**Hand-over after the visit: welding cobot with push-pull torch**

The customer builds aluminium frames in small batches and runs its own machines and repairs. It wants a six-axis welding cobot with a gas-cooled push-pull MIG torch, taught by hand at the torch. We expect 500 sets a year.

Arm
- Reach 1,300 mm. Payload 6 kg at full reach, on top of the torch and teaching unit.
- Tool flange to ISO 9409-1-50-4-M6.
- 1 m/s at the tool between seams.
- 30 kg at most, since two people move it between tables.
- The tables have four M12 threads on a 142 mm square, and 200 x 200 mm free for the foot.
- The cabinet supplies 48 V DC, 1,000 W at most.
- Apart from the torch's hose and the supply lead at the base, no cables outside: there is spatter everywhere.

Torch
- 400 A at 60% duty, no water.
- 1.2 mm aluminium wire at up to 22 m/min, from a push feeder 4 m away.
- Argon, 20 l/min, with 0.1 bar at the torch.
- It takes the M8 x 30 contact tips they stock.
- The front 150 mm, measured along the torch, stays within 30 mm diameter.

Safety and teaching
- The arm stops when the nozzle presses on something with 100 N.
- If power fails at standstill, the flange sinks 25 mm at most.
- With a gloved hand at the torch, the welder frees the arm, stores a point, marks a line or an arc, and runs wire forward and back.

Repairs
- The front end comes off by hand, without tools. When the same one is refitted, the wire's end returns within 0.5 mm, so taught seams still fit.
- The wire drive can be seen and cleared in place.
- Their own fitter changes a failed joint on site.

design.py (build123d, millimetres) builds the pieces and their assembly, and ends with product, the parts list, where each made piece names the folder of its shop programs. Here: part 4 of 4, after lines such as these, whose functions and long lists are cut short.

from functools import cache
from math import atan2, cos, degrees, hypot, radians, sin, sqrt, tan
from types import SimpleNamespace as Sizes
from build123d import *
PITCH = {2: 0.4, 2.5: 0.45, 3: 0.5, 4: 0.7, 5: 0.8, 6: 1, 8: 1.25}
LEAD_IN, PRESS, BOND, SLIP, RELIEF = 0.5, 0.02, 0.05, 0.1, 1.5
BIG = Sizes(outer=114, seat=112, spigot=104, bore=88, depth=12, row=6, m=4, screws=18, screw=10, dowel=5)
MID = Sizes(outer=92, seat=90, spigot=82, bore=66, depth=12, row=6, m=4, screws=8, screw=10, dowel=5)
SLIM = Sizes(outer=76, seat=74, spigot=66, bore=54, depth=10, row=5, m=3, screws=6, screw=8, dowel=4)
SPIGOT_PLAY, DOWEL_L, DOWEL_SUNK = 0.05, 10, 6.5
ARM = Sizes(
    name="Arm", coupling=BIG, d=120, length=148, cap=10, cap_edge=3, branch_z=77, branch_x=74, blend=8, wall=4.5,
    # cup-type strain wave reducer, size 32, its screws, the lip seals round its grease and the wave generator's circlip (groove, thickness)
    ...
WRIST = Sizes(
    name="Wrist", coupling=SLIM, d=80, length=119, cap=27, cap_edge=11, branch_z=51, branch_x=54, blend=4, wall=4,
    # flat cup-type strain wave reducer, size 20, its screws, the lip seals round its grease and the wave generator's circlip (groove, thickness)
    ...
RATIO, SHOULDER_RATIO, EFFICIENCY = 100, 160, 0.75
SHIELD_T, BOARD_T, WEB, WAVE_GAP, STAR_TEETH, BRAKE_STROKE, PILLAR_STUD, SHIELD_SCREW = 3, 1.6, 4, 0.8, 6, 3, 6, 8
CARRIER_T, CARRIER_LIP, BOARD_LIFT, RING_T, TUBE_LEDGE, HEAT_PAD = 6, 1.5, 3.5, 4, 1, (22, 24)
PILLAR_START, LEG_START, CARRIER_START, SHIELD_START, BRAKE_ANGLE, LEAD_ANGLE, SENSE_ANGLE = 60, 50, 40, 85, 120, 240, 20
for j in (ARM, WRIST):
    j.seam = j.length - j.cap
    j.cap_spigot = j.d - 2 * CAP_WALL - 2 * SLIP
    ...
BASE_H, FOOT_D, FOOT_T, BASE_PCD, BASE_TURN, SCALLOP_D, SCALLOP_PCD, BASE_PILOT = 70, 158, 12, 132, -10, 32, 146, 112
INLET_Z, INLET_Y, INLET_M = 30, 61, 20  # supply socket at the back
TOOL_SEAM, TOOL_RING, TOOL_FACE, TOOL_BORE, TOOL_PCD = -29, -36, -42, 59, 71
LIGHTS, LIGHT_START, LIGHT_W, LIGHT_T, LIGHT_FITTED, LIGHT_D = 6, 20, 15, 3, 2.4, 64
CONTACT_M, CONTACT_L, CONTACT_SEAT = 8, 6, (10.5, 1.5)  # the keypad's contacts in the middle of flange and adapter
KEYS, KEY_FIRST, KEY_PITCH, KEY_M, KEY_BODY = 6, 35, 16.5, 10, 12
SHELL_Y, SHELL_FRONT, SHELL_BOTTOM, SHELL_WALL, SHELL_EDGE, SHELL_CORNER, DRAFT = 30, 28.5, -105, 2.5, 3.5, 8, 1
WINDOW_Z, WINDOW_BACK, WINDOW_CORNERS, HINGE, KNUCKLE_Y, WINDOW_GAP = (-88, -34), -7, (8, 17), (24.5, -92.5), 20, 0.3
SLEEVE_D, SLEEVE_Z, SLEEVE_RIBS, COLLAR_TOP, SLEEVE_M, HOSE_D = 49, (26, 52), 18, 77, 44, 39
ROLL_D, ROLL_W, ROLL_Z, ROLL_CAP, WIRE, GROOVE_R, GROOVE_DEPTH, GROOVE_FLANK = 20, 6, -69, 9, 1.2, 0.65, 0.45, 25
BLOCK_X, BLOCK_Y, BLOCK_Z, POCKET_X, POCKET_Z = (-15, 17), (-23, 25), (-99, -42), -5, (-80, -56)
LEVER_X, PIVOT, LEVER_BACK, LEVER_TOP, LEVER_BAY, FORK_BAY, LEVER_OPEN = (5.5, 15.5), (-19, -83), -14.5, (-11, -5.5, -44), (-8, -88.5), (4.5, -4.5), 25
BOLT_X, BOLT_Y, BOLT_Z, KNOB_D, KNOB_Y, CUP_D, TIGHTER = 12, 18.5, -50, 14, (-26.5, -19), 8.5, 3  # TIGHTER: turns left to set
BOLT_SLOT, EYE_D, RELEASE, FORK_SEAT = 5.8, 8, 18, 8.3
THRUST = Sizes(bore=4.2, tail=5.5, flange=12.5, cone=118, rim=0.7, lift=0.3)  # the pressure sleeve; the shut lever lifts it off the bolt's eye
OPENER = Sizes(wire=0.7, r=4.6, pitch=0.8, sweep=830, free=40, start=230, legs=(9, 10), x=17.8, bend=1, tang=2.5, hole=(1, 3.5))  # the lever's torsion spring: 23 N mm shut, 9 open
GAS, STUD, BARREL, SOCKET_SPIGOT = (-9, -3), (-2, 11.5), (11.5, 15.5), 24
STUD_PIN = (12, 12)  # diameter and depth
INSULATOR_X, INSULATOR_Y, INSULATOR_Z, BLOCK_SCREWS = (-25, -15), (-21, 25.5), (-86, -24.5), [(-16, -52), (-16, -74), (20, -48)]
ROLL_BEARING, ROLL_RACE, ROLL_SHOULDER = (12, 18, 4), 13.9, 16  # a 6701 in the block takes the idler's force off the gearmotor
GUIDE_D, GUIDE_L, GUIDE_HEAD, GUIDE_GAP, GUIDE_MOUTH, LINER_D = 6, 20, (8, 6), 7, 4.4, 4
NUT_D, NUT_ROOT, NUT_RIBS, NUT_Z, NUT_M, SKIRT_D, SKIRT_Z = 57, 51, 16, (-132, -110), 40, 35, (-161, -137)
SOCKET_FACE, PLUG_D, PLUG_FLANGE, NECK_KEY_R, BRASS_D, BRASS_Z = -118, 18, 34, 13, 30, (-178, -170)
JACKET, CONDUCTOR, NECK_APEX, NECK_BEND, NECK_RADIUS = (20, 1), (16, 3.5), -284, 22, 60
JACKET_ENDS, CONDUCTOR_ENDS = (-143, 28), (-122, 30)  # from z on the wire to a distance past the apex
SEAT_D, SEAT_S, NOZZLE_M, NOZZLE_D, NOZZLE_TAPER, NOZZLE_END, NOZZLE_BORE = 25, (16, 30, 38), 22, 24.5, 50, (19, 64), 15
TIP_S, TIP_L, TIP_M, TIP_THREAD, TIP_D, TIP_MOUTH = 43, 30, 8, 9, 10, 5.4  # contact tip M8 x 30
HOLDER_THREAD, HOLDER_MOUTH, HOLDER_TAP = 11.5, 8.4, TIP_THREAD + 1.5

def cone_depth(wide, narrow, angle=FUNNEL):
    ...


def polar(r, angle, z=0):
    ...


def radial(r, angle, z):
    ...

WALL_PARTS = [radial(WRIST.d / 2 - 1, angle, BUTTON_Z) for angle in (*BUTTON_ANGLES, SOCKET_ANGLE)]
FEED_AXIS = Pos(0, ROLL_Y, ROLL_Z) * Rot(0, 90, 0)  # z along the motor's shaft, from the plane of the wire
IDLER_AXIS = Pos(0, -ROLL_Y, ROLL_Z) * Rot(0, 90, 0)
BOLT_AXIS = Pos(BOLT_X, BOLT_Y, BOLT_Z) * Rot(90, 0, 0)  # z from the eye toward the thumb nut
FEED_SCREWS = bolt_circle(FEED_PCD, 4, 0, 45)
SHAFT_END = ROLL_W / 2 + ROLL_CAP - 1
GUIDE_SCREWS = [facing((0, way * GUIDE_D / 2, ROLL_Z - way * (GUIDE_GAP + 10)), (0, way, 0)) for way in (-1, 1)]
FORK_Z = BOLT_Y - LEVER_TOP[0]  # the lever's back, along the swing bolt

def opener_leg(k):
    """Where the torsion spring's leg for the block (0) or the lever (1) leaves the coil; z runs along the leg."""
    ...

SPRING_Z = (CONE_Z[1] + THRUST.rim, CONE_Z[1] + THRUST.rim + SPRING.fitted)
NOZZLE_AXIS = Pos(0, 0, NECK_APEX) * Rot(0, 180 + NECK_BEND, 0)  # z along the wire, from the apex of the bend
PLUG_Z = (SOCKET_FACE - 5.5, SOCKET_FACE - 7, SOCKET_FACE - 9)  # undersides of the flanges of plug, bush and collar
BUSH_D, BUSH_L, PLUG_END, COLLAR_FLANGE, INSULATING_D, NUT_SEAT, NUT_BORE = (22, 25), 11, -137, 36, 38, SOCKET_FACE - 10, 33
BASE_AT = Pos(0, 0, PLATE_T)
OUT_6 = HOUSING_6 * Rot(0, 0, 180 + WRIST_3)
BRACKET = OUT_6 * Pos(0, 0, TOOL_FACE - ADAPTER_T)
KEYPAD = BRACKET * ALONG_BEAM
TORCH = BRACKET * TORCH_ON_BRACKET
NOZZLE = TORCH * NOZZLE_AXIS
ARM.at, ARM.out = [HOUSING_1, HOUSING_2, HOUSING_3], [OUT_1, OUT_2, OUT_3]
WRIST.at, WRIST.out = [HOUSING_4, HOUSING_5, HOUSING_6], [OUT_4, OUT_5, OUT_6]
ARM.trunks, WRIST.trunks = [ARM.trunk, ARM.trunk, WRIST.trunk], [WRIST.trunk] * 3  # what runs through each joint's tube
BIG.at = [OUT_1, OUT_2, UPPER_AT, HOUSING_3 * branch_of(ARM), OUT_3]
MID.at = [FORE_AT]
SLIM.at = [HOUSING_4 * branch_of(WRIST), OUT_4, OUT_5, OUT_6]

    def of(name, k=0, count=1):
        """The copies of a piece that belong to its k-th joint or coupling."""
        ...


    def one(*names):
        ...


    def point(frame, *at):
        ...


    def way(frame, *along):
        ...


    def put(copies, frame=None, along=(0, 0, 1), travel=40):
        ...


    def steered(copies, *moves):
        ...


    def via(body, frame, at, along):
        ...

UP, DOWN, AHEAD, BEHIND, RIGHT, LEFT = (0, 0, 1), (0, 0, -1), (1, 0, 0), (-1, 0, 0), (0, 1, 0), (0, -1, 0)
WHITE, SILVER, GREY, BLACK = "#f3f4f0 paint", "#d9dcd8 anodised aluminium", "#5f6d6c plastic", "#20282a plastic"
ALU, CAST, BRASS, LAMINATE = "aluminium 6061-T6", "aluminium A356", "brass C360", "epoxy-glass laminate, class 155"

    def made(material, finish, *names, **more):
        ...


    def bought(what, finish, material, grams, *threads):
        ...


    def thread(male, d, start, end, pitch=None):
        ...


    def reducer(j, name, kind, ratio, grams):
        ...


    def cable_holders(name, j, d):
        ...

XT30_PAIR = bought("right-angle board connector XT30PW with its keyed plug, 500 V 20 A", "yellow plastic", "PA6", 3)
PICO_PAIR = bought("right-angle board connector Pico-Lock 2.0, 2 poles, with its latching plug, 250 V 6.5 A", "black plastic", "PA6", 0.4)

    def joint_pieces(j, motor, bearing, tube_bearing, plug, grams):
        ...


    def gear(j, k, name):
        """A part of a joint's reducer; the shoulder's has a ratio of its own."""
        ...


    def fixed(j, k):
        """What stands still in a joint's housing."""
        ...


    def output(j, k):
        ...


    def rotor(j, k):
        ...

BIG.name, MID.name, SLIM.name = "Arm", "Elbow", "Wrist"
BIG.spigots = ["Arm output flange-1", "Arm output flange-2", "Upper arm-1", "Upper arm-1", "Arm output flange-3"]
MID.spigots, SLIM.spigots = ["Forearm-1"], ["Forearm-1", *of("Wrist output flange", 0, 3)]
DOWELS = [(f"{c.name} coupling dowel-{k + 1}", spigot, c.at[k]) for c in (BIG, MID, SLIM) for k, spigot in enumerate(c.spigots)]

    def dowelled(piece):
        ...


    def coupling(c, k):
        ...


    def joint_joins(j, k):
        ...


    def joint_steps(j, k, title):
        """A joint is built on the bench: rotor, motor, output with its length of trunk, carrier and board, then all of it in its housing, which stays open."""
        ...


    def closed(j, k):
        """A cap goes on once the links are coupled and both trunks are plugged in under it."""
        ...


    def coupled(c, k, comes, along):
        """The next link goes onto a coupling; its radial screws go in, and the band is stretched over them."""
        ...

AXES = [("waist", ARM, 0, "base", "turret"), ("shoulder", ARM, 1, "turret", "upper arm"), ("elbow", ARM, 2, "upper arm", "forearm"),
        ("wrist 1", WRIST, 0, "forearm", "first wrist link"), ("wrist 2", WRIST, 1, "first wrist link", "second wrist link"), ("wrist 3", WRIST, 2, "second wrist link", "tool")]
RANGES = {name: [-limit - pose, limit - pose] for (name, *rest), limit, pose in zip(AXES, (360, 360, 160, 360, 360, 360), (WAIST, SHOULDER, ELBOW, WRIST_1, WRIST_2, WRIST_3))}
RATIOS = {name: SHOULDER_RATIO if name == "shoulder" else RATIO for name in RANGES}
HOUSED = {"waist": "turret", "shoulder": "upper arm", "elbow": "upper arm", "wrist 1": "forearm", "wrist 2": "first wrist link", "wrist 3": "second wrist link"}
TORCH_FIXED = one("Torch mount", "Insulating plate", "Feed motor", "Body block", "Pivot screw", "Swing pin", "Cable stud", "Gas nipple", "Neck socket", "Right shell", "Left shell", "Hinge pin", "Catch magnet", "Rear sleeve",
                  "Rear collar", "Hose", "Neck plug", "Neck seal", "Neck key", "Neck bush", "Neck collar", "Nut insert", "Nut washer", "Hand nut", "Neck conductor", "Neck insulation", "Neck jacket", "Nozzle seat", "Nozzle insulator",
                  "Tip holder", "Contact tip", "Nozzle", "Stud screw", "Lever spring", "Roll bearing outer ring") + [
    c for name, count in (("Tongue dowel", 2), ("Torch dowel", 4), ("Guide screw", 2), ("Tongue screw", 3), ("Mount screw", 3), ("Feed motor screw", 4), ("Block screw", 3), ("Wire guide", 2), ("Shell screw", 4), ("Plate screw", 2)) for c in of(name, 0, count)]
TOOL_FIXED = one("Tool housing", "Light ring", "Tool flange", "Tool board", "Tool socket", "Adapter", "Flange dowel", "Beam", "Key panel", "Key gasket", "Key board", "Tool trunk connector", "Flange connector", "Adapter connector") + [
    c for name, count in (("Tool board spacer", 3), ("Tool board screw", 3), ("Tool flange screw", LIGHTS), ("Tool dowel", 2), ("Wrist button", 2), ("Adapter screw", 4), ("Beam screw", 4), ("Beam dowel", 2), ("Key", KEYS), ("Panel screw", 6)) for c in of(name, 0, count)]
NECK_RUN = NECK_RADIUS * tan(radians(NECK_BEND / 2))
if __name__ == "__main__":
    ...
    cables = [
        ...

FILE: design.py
        {"d": WIRE, "finish": "aluminium", "through": [via("tool", TORCH, (0, 0, ROLL_Z + turn * (GUIDE_GAP + 11)), DOWN) for turn in (1, -1)]},
        # the neck's liner is a brass spiral, which bears the tip's heat
        {"d": LINER_D, "finish": "brass", "through": [via("tool", TORCH, (0, 0, ROLL_Z - GUIDE_GAP - 11), DOWN), via("tool", TORCH, (0, 0, NECK_APEX + NECK_RUN), DOWN), via("tool", NOZZLE, (0, 0, NECK_RUN), UP),
                                                      via("tool", NOZZLE, (0, 0, TIP_S - TIP_THREAD + cone_depth(TIP_MOUTH, LINER_D)), UP)]}]

    def screwed(male, d, pitch, z0, z1, frame=Pos()):
        return {"threads": [thread(male, d, point(frame, 0, 0, z0), point(frame, 0, 0, z1), pitch)]}

    product = {
        "name": "Welding cobot with push-pull torch",
        "yearly": 500,
        "pieces": {
            **made(ALU, "#eceee9 paint", "Base plate"), **made(CAST, WHITE, "Base", "Upper arm", "Elbow", "Forearm"), **made("silicone", "#d3d6d1 rubber", "Arm band", "Elbow band", "Wrist band"),
            **joint_pieces(ARM, "frameless servo motor 76 x 26, 48 V 670 W 2 Nm", "BEARING 6805", "BEARING 6802", XT30_PAIR, (560, 150, 21, 15)),
            **joint_pieces(WRIST, "frameless servo motor 48 x 14, 48 V 100 W 0.32 Nm", "BEARING 6803", "BEARING 6801", PICO_PAIR, (120, 35, 7, 6)),
            # at 160:1 it bears 281 Nm on average and 484 at repeated peaks, above the 469 of a slipping brake; its 60 x 90 x 13 crossed rollers bear a tilting 900 Nm at rest
            **reducer(ARM, "Arm", "high-torque strain wave reducer size 32", RATIO, (1150, 540, 280)), **reducer(ARM, "Shoulder", "high-torque strain wave reducer size 32", SHOULDER_RATIO, (1150, 540, 280)),
            **reducer(WRIST, "Wrist", "flat strain wave reducer size 20", RATIO, (250, 170, 60)), "Base dowel": {"bought": "ISO2338 8x16"}, "Tool dowel": {"bought": "ISO2338 4x8"},
            "Base screw": {"bought": "ISO4762 M8x20", "finish": "blackened steel"}, "Arm coupling screw": {"bought": "ISO10642 M4x10"}, "Elbow coupling screw": {"bought": "ISO10642 M4x10"}, "Wrist coupling screw": {"bought": "ISO10642 M3x8"},
            **{f"{c.name} coupling dowel": {"bought": f"ISO2338 {c.dowel}x{DOWEL_L}"} for c in (BIG, MID, SLIM)}, **cable_holders("Elbow", ARM, WRIST.trunk),
            "Arm fused connector": PICO_PAIR, "Tool trunk connector": PICO_PAIR,  # an outlet that a joint doesn't use is shut by an empty plug
            "Arm heat pad": bought("self-adhesive thermal gap pad {} x {} x 4, 6 W/mK, drawn squeezed".format(*HEAT_PAD), "grey rubber", "silicone", 6),
            "Flange connector": bought("sealed connector M8 with flat contact rings, 4 poles, 24 V 1 A", "nickel", BRASS, 2, thread(True, CONTACT_M, (0, 0, 0), (0, 0, -CONTACT_L), 0.75)),
            "Adapter connector": bought("sealed spring-pin connector M8, 4 poles, 24 V 1 A", "nickel", BRASS, 2, thread(True, CONTACT_M, (0, 0, 0), (0, 0, -CONTACT_L), 0.75)),
            "Tongue dowel": {"bought": "ISO2338 4x8"}, "Torch dowel": {"bought": "ISO2338 3x8"}, "Stud screw": {"bought": "ISO4026 M6x6"}, "Guide screw": {"bought": "ISO4026 M3x5"},
            "Supply socket": bought("round panel socket M23, 48 V 30 A with field bus", "nickel", BRASS, 45, thread(True, INLET_M, (0, 0, 0), (0, 0, -12), 1.5)),
            **made(ALU, SILVER, "Tool housing", "Tool flange", "Adapter", "Beam", "Key panel"), **made("silicone", "#1e46e6 rubber", "Light ring"), **made("FR4", "green", "Tool board", "Key board"), **made("silicone", "grey rubber", "Key gasket"),
            "Tool board spacer": bought("round spacer 2.7 x 5 x 3", "white plastic", "PA6", 0.1), "Tool board screw": {"bought": "ISO4762 M2.5x8"}, "Tool flange screw": {"bought": "ISO4762 M3x8"},
            "Wrist button": bought("sealed push button M8, 24 V 0.5 A", "#59625f plastic", "stainless steel", 4, thread(True, 8, (0, 0, 0), (0, 0, -9), 0.75)),
            "Tool socket": bought("panel socket M8, 8 pins, 24 V 1.5 A", "nickel", BRASS, 6, thread(True, 8, (0, 0, 0), (0, 0, -9), 0.75)),
            "Key": bought("sealed push button M10 with solder pins, 24 V 0.5 A", "stainless steel", "stainless steel", 5, thread(True, KEY_M, (0, 0, 0), (0, 0, -8), 0.75)),
            "Flange dowel": {"bought": "ISO2338 6x12"}, "Beam dowel": {"bought": "ISO2338 3x10"}, "Adapter screw": {"bought": "ISO4762 M6x16", "finish": "blackened steel"}, "Beam screw": {"bought": "ISO4762 M4x12"},
            "Panel screw": {"bought": "ISO10642 M2x8"}, "Tongue screw": {"bought": "ISO4762 M6x14", "finish": "blackened steel"}, "Mount screw": {"bought": "ISO4762 M5x10"}, "Feed motor screw": {"bought": "ISO4762 M3x8"},
            "Block screw": {"bought": "ISO4762 M4x10"}, "Shell screw": {"bought": "TAPPING 3.5x38"}, "Plate screw": {"bought": "ISO4762 M3x10"},
            "Nozzle insulator": bought("ceramic nozzle insulator for MIG torches, 15 x 18 x 9.5", "white ceramic", "ceramic", 3),
            **made(ALU, SILVER, "Torch mount"), **made(LAMINATE, "#3b3630 plastic", "Insulating plate", "Neck bush", "Nut washer"), **made("PBT-GF30 V0", "#e4e6e0 plastic", "Roll hub", "Roll cap"),
            **made(BRASS, "brass", "Lever", **screwed(False, 4, PITCH[4], *LEVER_X, IDLER_AXIS)), **made("stainless steel 303", "stainless steel", "Idler pin", **screwed(True, 4, PITCH[4], LEVER_X[0] + SLIP - 1, LEVER_X[1])),
            **made(BRASS, "brass", "Body block", "Wire guide", "Gas nipple", "Neck plug", "Neck collar"),
            **made(BRASS, "brass", "Neck socket", **screwed(True, NUT_M, 1.5, SOCKET_FACE, SHELL_BOTTOM - 2.3)), **made(BRASS, "brass", "Nut insert", **screwed(False, NUT_M, 1.5, NUT_Z[1], NUT_SEAT + 4)),
            **made("brass C260", "nickel", "Nozzle seat", **screwed(True, NOZZLE_M, 1, *SEAT_S[1:])), **made("copper", "nickel", "Nozzle", **screwed(False, NOZZLE_M, 1, *SEAT_S[1:])),
            **made("copper", "copper", "Tip holder", threads=[thread(True, 10, (0, 0, CONDUCTOR_ENDS[1] - HOLDER_THREAD), (0, 0, CONDUCTOR_ENDS[1]), 1), thread(False, TIP_M, (0, 0, TIP_S), (0, 0, TIP_S - HOLDER_TAP))]),
            **made("copper", "copper", "Neck conductor", **screwed(False, 10, 1, CONDUCTOR_ENDS[1], CONDUCTOR_ENDS[1] - HOLDER_THREAD - 2, NOZZLE_AXIS)), **made("copper", "copper", "Contact tip", **screwed(True, TIP_M, PITCH[TIP_M], TIP_S - TIP_THREAD, TIP_S)),
            **made("copper", "copper", "Cable stud"), **made("stainless steel 304", "stainless steel", "Neck jacket"),
            **made("tool steel O1", "steel", "Drive roll", "Idler"), **made("stainless steel 303", "stainless steel", "Idler spacer", "Thumb nut", "Pressure sleeve"), **made("stainless steel 304", "stainless steel", "Pressure spring"),
            **made("stainless spring steel 301", "stainless steel", "Lever spring"),
            **made("PA6-GF30 V0", GREY, "Right shell", "Left shell"), **made("PA6-GF30 V0", GREY, "Rear sleeve", **screwed(True, SLEEVE_M, 1, SLEEVE_Z[1], SLEEVE_Z[1] + 9)),
            **made("PA6-GF30 V0", GREY, "Rear collar", **screwed(False, SLEEVE_M, 1, SLEEVE_Z[1], SLEEVE_Z[1] + 9)), **made("PPS-GF40 V0", BLACK, "Hand nut"), **made("PC V0", "clear", "Window"),
            "Feed motor": bought("planetary gear motor 32 mm with encoder, 24 V 40 W, 17:1", "black paint", "steel", 230, *[thread(False, 3, point(at, 0, 0, INSULATOR_X[0]), point(at, 0, 0, INSULATOR_X[0] - 6)) for at in FEED_SCREWS]),
            "Feed motor shaft": bought("planetary gear motor 32 mm with encoder, 24 V 40 W, 17:1", "steel", "steel", 10, thread(True, 4, (0, 0, ROLL_W / 2 - 0.5), (0, 0, SHAFT_END))),
            "Pivot screw": bought("low-head shoulder screw 5 x 10, M4", "stainless steel", "stainless steel", 3, thread(True, 4, (0, 0, 0), (0, 0, -7))),
            "Swing bolt": bought("eye bolt M4 x 45 for a 3 mm pin", "stainless steel", "stainless steel", 5, thread(True, 4, (0, 0, 30), (0, 0, 45))),
            "Idler bearing inner ring": {"bought": "BEARING 624"}, "Idler bearing outer ring": {"bought": "BEARING 624"},
            **{f"Roll bearing {ring} ring": bought("sealed ball bearing 6701, {} x {} x {}".format(*ROLL_BEARING), "steel", "steel", 1.5) for ring in ("inner", "outer")},
            "Swing pin": {"bought": "ISO2338 3x14"}, "Hinge pin": bought("knurled hinge pin 3 x 50", "stainless steel", "stainless steel", 2.8), "Neck key": {"bought": "ISO2338 3x14"}, "Neck seal": {"bought": "ORING 15.5x1.5", "material": "rubber FKM"},
            "Catch magnet": {"bought": "MAGNET 6x3"}, "Window magnet": {"bought": "MAGNET 6x1.5"},
            "Hose": bought("push-pull hose pack in a leather sleeve: 70 mm2 cable for 400 A, gas hose, liner, motor lead", "#22292a leather", "leather", 200),  # runs on for 4 m, over a balancer above the table, to the feeder
            "Neck insulation": bought("silicone glass sleeving 16 x 1, 250 C", "#b5522f rubber", "silicone", 13)},
        "bodies": {
            "base": one("Base plate", "Base"),
            "turret": fixed(ARM, 0) + coupling(BIG, 1) + output(ARM, 1),
            "upper arm": fixed(ARM, 1) + coupling(BIG, 2) + one("Upper arm") + coupling(BIG, 3) + fixed(ARM, 2),
            "forearm": output(ARM, 2) + coupling(BIG, 4) + one("Elbow") + coupling(MID, 0) + one("Forearm") + coupling(SLIM, 0) + fixed(WRIST, 0),
            "first wrist link": output(WRIST, 0) + coupling(SLIM, 1) + fixed(WRIST, 1),
            "second wrist link": output(WRIST, 1) + coupling(SLIM, 2) + fixed(WRIST, 2),
            "tool": output(WRIST, 2) + coupling(SLIM, 3) + TOOL_FIXED + TORCH_FIXED,
            **{f"{name} rotor": rotor(j, k) for name, j, k, on, moves in AXES},
            **{f"{name} brake pin": of(f"{j.name} brake pin", k) for name, j, k, on, moves in AXES},
            "feed roll": one("Feed motor shaft", "Roll hub", "Drive roll", "Roll cap", "Roll bearing inner ring"),
            "lever": one("Lever", "Idler pin", "Idler spacer", "Idler bearing inner ring"),
            "idler": one("Idler", "Idler bearing outer ring"),
            "swing bolt": one("Swing bolt", "Pressure spring"),
            "thumb nut": one("Thumb nut"),
            "pressure sleeve": one("Pressure sleeve"),
            "window": one("Window", "Window magnet")},
        "joins": [
            *[join for name, j, k, on, moves in AXES for join in joint_joins(j, k)],
            *[[key, "Key board-1", "solder"] for key in of("Key", 0, KEYS)],
            *[[pad, carrier, "glue"] for pad, carrier in zip(of("Arm heat pad", 0, 3), of("Arm encoder carrier", 0, 3))],
            *[[dowel, spigot, "press"] for dowel, spigot, at in DOWELS],
            *[[pin, seat, "press"] for k, seat in enumerate(one("Torch mount", "Body block")) for pin in of("Torch dowel", k, 2)],
            *[[pin, f"{seat}-1", "press"] for name, seat in (("Base dowel", "Base plate"), ("Tool dowel", "Tool flange"), ("Beam dowel", "Beam"), ("Tongue dowel", "Torch mount")) for pin in of(name, 0, 2)],
            # the torch's glued joints take a heat-resistant epoxy, good for 200 C
            # nipple, socket and conductor are silver-brazed by torch; the shells pinch the sleeve's foot only lightly, and its flange takes the hose's pull
            *[[*one(a, b), how] for a, b, how in (
                ("Flange dowel", "Adapter", "press"), ("Tool trunk connector", "Tool board", "solder"), ("Gas nipple", "Body block", "solder"), ("Neck socket", "Body block", "solder"), ("Swing pin", "Body block", "glue"),
                ("Nut washer", "Nut insert", "glue"), ("Idler bearing outer ring", "Idler", "press"), ("Roll bearing outer ring", "Body block", "press"), ("Hinge pin", "Right shell", "press"),
                ("Catch magnet", "Right shell", "glue"), ("Window magnet", "Window", "glue"), ("Right shell", "Rear sleeve", "clamp"), ("Left shell", "Rear sleeve", "clamp"), ("Neck key", "Neck plug", "press"), ("Neck conductor", "Neck plug", "solder"),
                ("Neck bush", "Neck plug", "glue"), ("Neck collar", "Neck bush", "glue"), ("Neck jacket", "Neck collar", "glue"), ("Nozzle seat", "Neck jacket", "crimp"), ("Hand nut", "Nut insert", "overmould"))]],
        "joints": [
            *[{"name": name, "type": "hinge", "on": on, "moves": moves, "at": point(j.at[k], 0, 0, 0), "axis": way(j.at[k], *UP), "range": RANGES[name]} for name, j, k, on, moves in AXES],
            *[{"name": f"{name} motor", "type": "hinge", "on": HOUSED[name], "moves": f"{name} rotor", "at": point(j.at[k], 0, 0, j.bearing_z[0]), "axis": way(j.at[k], *UP)} for name, j, k, on, moves in AXES],
            # drawn under power: the coil holds each pin back, and its spring drops it between the star's teeth when the supply is cut
            *[{"name": f"{name} brake", "type": "slide", "on": HOUSED[name], "moves": f"{name} brake pin", "at": point(j.at[k], *polar(j.brake_r, BRAKE_ANGLE, j.star_z + j.star_t / 2)), "axis": way(j.at[k], *polar(-1, BRAKE_ANGLE)),
               "range": [0, BRAKE_STROKE], "holds_by": of(f"{j.name} brake solenoid", k) + of(f"{j.name} brake pin", k)} for name, j, k, on, moves in AXES],
            {"name": "wire feed", "type": "hinge", "on": "tool", "moves": "feed roll", "at": point(TORCH * FEED_AXIS, 0, 0, 0), "axis": way(TORCH, *AHEAD)},
            # the range is that of the setting; six turns out the nut comes off
            {"name": "pressure", "type": "screw", "pitch": PITCH[4], "on": "swing bolt", "moves": "thumb nut", "at": point(TORCH * BOLT_AXIS, 0, 0, 0), "axis": way(TORCH * BOLT_AXIS, *UP), "range": [-360 * TIGHTER, 360],
             "after": {"window": 90}},
            {"name": "sleeve", "type": "slide", "on": "swing bolt", "moves": "pressure sleeve", "at": point(TORCH * BOLT_AXIS, 0, 0, FORK_Z), "axis": way(TORCH * BOLT_AXIS, *UP), "range": [-THRUST.lift, TIGHTER * PITCH[4]]},
            {"name": "release", "type": "hinge", "on": "tool", "moves": "swing bolt", "at": point(TORCH * BOLT_AXIS, 0, 0, 0), "axis": way(TORCH, *UP), "range": [0, RELEASE], "after": {"window": 90}, "holds_by": one("Pressure sleeve", "Lever")},
            {"name": "lever", "type": "hinge", "on": "tool", "moves": "lever", "at": point(TORCH, LEVER_X[0], *PIVOT), "axis": way(TORCH, *AHEAD), "range": [0, LEVER_OPEN], "after": {"window": 90, "release": RELEASE},
             "holds_by": one("Pressure sleeve", "Lever")},
            {"name": "idler", "type": "hinge", "on": "lever", "moves": "idler", "at": point(TORCH * IDLER_AXIS, 0, 0, 0), "axis": way(TORCH, *AHEAD)},
            {"name": "window", "type": "hinge", "on": "tool", "moves": "window", "at": point(TORCH, HINGE[0], 0, HINGE[1]), "axis": way(TORCH, *RIGHT), "range": [0, 90], "holds_by": one("Catch magnet", "Window magnet")}],
        "stops": [{"joint": "lever", "at": LEVER_OPEN, "between": one("Lever", "Body block")}, {"joint": "pressure", "at": -360 * TIGHTER, "between": one("Thumb nut", "Pressure sleeve")},
                  {"joint": "sleeve", "at": -THRUST.lift, "between": one("Pressure sleeve", "Swing bolt")}, {"joint": "sleeve", "at": TIGHTER * PITCH[4], "between": one("Pressure sleeve", "Thumb nut")}],
        "followers": [{"joint": "sleeve", "between": one("Pressure sleeve", "Lever"), "toward": -1}],
        "springs": [{"copy": "Pressure spring-1", "from": ["pressure sleeve", point(TORCH * BOLT_AXIS, 0, 0, SPRING_Z[0])], "to": ["thumb nut", point(TORCH * BOLT_AXIS, 0, 0, SPRING_Z[1])]},
                    {"copy": "Lever spring-1", **{end: [body, point(TORCH * opener_leg(k), -OPENER.bend - OPENER.tang, 0, OPENER.legs[k])] for k, (end, body) in enumerate((("from", "tool"), ("to", "lever")))}}],
        "couples": [
            *[{"follows": f"{name} motor", "drive": name, "ratio": -RATIOS[name] if HOUSED[name] == on else RATIOS[name], "unit": True,
               "between": gear(j, k, "wave generator") + gear(j, k, "flexspline" if HOUSED[name] == on else "circular spline")} for name, j, k, on, moves in AXES],
            {"follows": "idler", "drive": "wire feed", "friction": True, "between": one("Idler", "Drive roll")}],  # with wire in the grooves the rims part, and the wire turns the idler
        "drives": [
            *[{"joint": name, "by": of(f"{j.name} stator", k) + of(f"{j.name} rotor", k), "rated": round(j.torque[0] * RATIOS[name] * EFFICIENCY), "peak": round(j.torque[1] * RATIOS[name] * EFFICIENCY),
               "speed": 120 if name == "shoulder" else 180, "brake": True} for name, j, k, on, moves in AXES],
            {"joint": "wire feed", "by": one("Feed motor", "Feed motor shaft"), "rated": 0.76, "peak": 1.9, "speed": 2220}],
        "tools": [{"on": "Tool flange-1", "at": point(OUT_6, 0, 0, TOOL_FACE), "payload_kg": 6}],  # bracket and torch are counted on top of it
        "cables": cables,
        "order": [
            *[step for name, j, k, on, moves in AXES for step in joint_steps(j, k, name)],
            {"group": "upper tube", "steps": dowelled("Upper arm-1")}, {"group": "fore tube", "steps": dowelled("Forearm-1")},
            {"group": "tool board", "steps": [put(one("Tool board")), put(one("Tool trunk connector"), OUT_6)]},
            {"group": "tool end", "steps": [
                put(one("Tool flange")), put(one("Flange connector"), OUT_6, DOWN), put(of("Tool board spacer", 0, 3), OUT_6), put(["@tool board"], OUT_6), put(of("Tool board screw", 0, 3), OUT_6),
                put(one("Light ring"), OUT_6), put(of("Tool dowel", 0, 2), OUT_6), put(one("Tool housing"), OUT_6),
                put(of("Tool flange screw", 0, LIGHTS), OUT_6, DOWN), *[put([copy], OUT_6 * place) for copy, place in zip(of("Wrist button", 0, 2) + one("Tool socket"), WALL_PARTS)]]},
            {"group": "keypad", "steps": [put(one("Key panel")), put(of("Key", 0, KEYS), KEYPAD), put(one("Key board"), KEYPAD, DOWN)]},
            {"group": "bracket", "steps": [
                put(one("Beam")), put(of("Beam dowel", 0, 2), BRACKET), put(one("Adapter"), BRACKET), put(one("Adapter connector"), BRACKET), put(of("Beam screw", 0, 4), BRACKET),
                put(one("Flange dowel"), BRACKET), put(one("Key gasket"), KEYPAD), put(["@keypad"], KEYPAD), put(of("Panel screw", 0, 6), KEYPAD)]},
            {"group": "block", "steps": [
                put(one("Body block")), put(one("Neck socket"), TORCH, DOWN), put(one("Gas nipple"), TORCH), put(of("Torch dowel", 1, 2), TORCH, BEHIND), put(["Wire guide-1"], TORCH), put(["Wire guide-2"], TORCH, DOWN, 60),
                *[put([screw], TORCH * place) for screw, place in zip(of("Guide screw", 0, 2), GUIDE_SCREWS)], put(one("Roll bearing inner ring", "Roll bearing outer ring"), TORCH, AHEAD),
                put(one("Swing bolt"), TORCH, AHEAD), put(one("Swing pin"), TORCH)]},
            {"group": "mount", "steps": [put(one("Torch mount")), put(of("Torch dowel", 0, 2), TORCH, AHEAD), put(of("Tongue dowel", 0, 2), TORCH, RIGHT)]},
            {"group": "idler wheel", "steps": [put(one("Idler")), put(one("Idler bearing inner ring", "Idler bearing outer ring"), TORCH, AHEAD)]},
            {"group": "idler axle", "steps": [put(one("Idler pin")), put(["@idler wheel"], TORCH, AHEAD), put(one("Idler spacer"), TORCH, AHEAD)]},
            {"group": "idler lever", "steps": [put(one("Lever")), put(["@idler axle"], TORCH, BEHIND)]},
            {"group": "hose end", "steps": [put(one("Rear sleeve")), put(one("Hose"), TORCH), {"put": one("Rear collar"), "along": "Hose-1"}]},
            {"group": "window pane", "steps": [put(one("Window")), put(one("Window magnet"), TORCH, BEHIND, 60)]},
            {"group": "torch", "steps": [
                put(one("Insulating plate")), put(["@mount"], TORCH, BEHIND), put(of("Mount screw", 0, 3), TORCH, AHEAD), put(one("Feed motor", "Feed motor shaft"), TORCH, BEHIND, 60), put(of("Feed motor screw", 0, 4), TORCH, AHEAD),
                put(["@block"], TORCH, AHEAD), put(of("Block screw", 0, 3), TORCH, BEHIND, 90), put(one("Roll hub"), TORCH, AHEAD), put(one("Drive roll"), TORCH, AHEAD), put(one("Roll cap"), TORCH, AHEAD),
                put(["@idler lever"], TORCH, LEFT), put(one("Pivot screw"), TORCH, AHEAD), put(one("Lever spring"), TORCH, AHEAD), put(one("Pressure sleeve"), TORCH, LEFT, 50), put(one("Pressure spring"), TORCH, LEFT), put(one("Thumb nut"), TORCH, LEFT),
                put(one("Left shell"), TORCH, LEFT), put(of("Plate screw", 0, 2), TORCH, LEFT), steered(one("Cable stud"), (TORCH, UP, STUD_PIN[1]), (TORCH, RIGHT, 40)), put(one("Stud screw"), TORCH, RIGHT),
                put(["@hose end"], TORCH, RIGHT), put(one("Right shell"), TORCH, RIGHT), put(of("Shell screw", 0, 4), TORCH, LEFT, 50), put(one("Catch magnet"), TORCH, AHEAD),
                put(["@window pane"], TORCH, AHEAD), put(one("Hinge pin"), TORCH, RIGHT, 60)]},
            {"group": "nut", "steps": [put(one("Nut insert")), put(one("Hand nut"), TORCH, DOWN), put(one("Nut washer"), TORCH)]},
            # the plug is brazed to the straight conductor; rings, sleeving and jacket slide on from the front; then all is bent as one
            {"group": "neck core", "steps": [put(one("Neck conductor")), put(one("Neck plug"), TORCH)]},
            {"group": "neck", "steps": [
                put(["@neck core"]), put(one("Neck key"), TORCH), steered(one("Neck bush"), (TORCH, DOWN, PLUG_Z[0] - BUSH_L / 2 - NECK_APEX), (NOZZLE, UP, 50)), {"put": one("Neck collar"), "along": "Neck conductor-1"},
                steered(["@nut"], (TORCH, DOWN, 80), (TORCH, BEHIND, 5.5), (TORCH, DOWN, 140)), {"put": one("Neck insulation"), "along": "Neck conductor-1"},
                put(one("Neck jacket"), TORCH, DOWN, 200), put(one("Nozzle seat"), NOZZLE), {"put": one("Neck seal"), "in_place": "opened"}]},
            put(one("Base plate")), put(of("Base dowel", 0, 2), BASE_AT), put(one("Base"), BASE_AT), put(of("Base screw", 0, 4), BASE_AT, UP, 80), put(one("Supply socket"), BASE_AT * radial(0, BASE_TURN + 135, 0)),
            *coupled(BIG, 0, "@waist", UP), *coupled(BIG, 1, "@shoulder", UP), *coupled(BIG, 2, "@upper tube", UP), *coupled(BIG, 3, "@elbow", DOWN), *coupled(BIG, 4, "Elbow-1", DOWN), *coupled(MID, 0, "@fore tube", UP),
            *coupled(SLIM, 0, "@wrist 1", DOWN), *coupled(SLIM, 1, "@wrist 2", DOWN), *coupled(SLIM, 2, "@wrist 3", DOWN), *coupled(SLIM, 3, "@tool end", DOWN),
            *[step for name, j, k, on, moves in AXES for step in closed(j, k)],
            put(["@bracket"], BRACKET, DOWN), put(of("Adapter screw", 0, 4), BRACKET, DOWN), put(["@torch"], TORCH, LEFT), put(of("Tongue screw", 0, 3), TORCH, RIGHT), put(["@neck"], TORCH, DOWN),
            put(one("Tip holder"), NOZZLE), put(one("Contact tip"), NOZZLE), put(one("Nozzle insulator"), NOZZLE), put(one("Nozzle"), NOZZLE)],
        "show": [
            {"move": {"waist": -25, "shoulder": -8, "elbow": 4, "wrist 1": 6, "wrist 2": 15, "wrist 3": -30}, "seconds": 1.5},
            {"move": {"waist": 20, "wrist 2": -15, "wrist 3": 30, "wire feed": 2160}, "seconds": 3, "steady": True},
            {"move": {"waist": 0, "shoulder": 0, "elbow": 0, "wrist 1": 0, "wrist 2": 0, "wrist 3": 0}, "seconds": 1.5}],
        "stands": False,
        "mounted": one("Base plate"),
        "spec": {"grams": 26500, "volts": 48, "watts": 1000, "mates": [["Tool flange-1", "PCD 50"]],
                 "loads": [{"on": "Nozzle-1", "newtons": 100}],  # the arm stops at this force
                 "flows": [{"of": "argon", "bar": 0.1, "in": point(TORCH, *GAS, BLOCK_Z[1] + 11), "out": point(NOZZLE, 6, 0, NOZZLE_END[1] - 3), "bore": 1.5}]},
    }
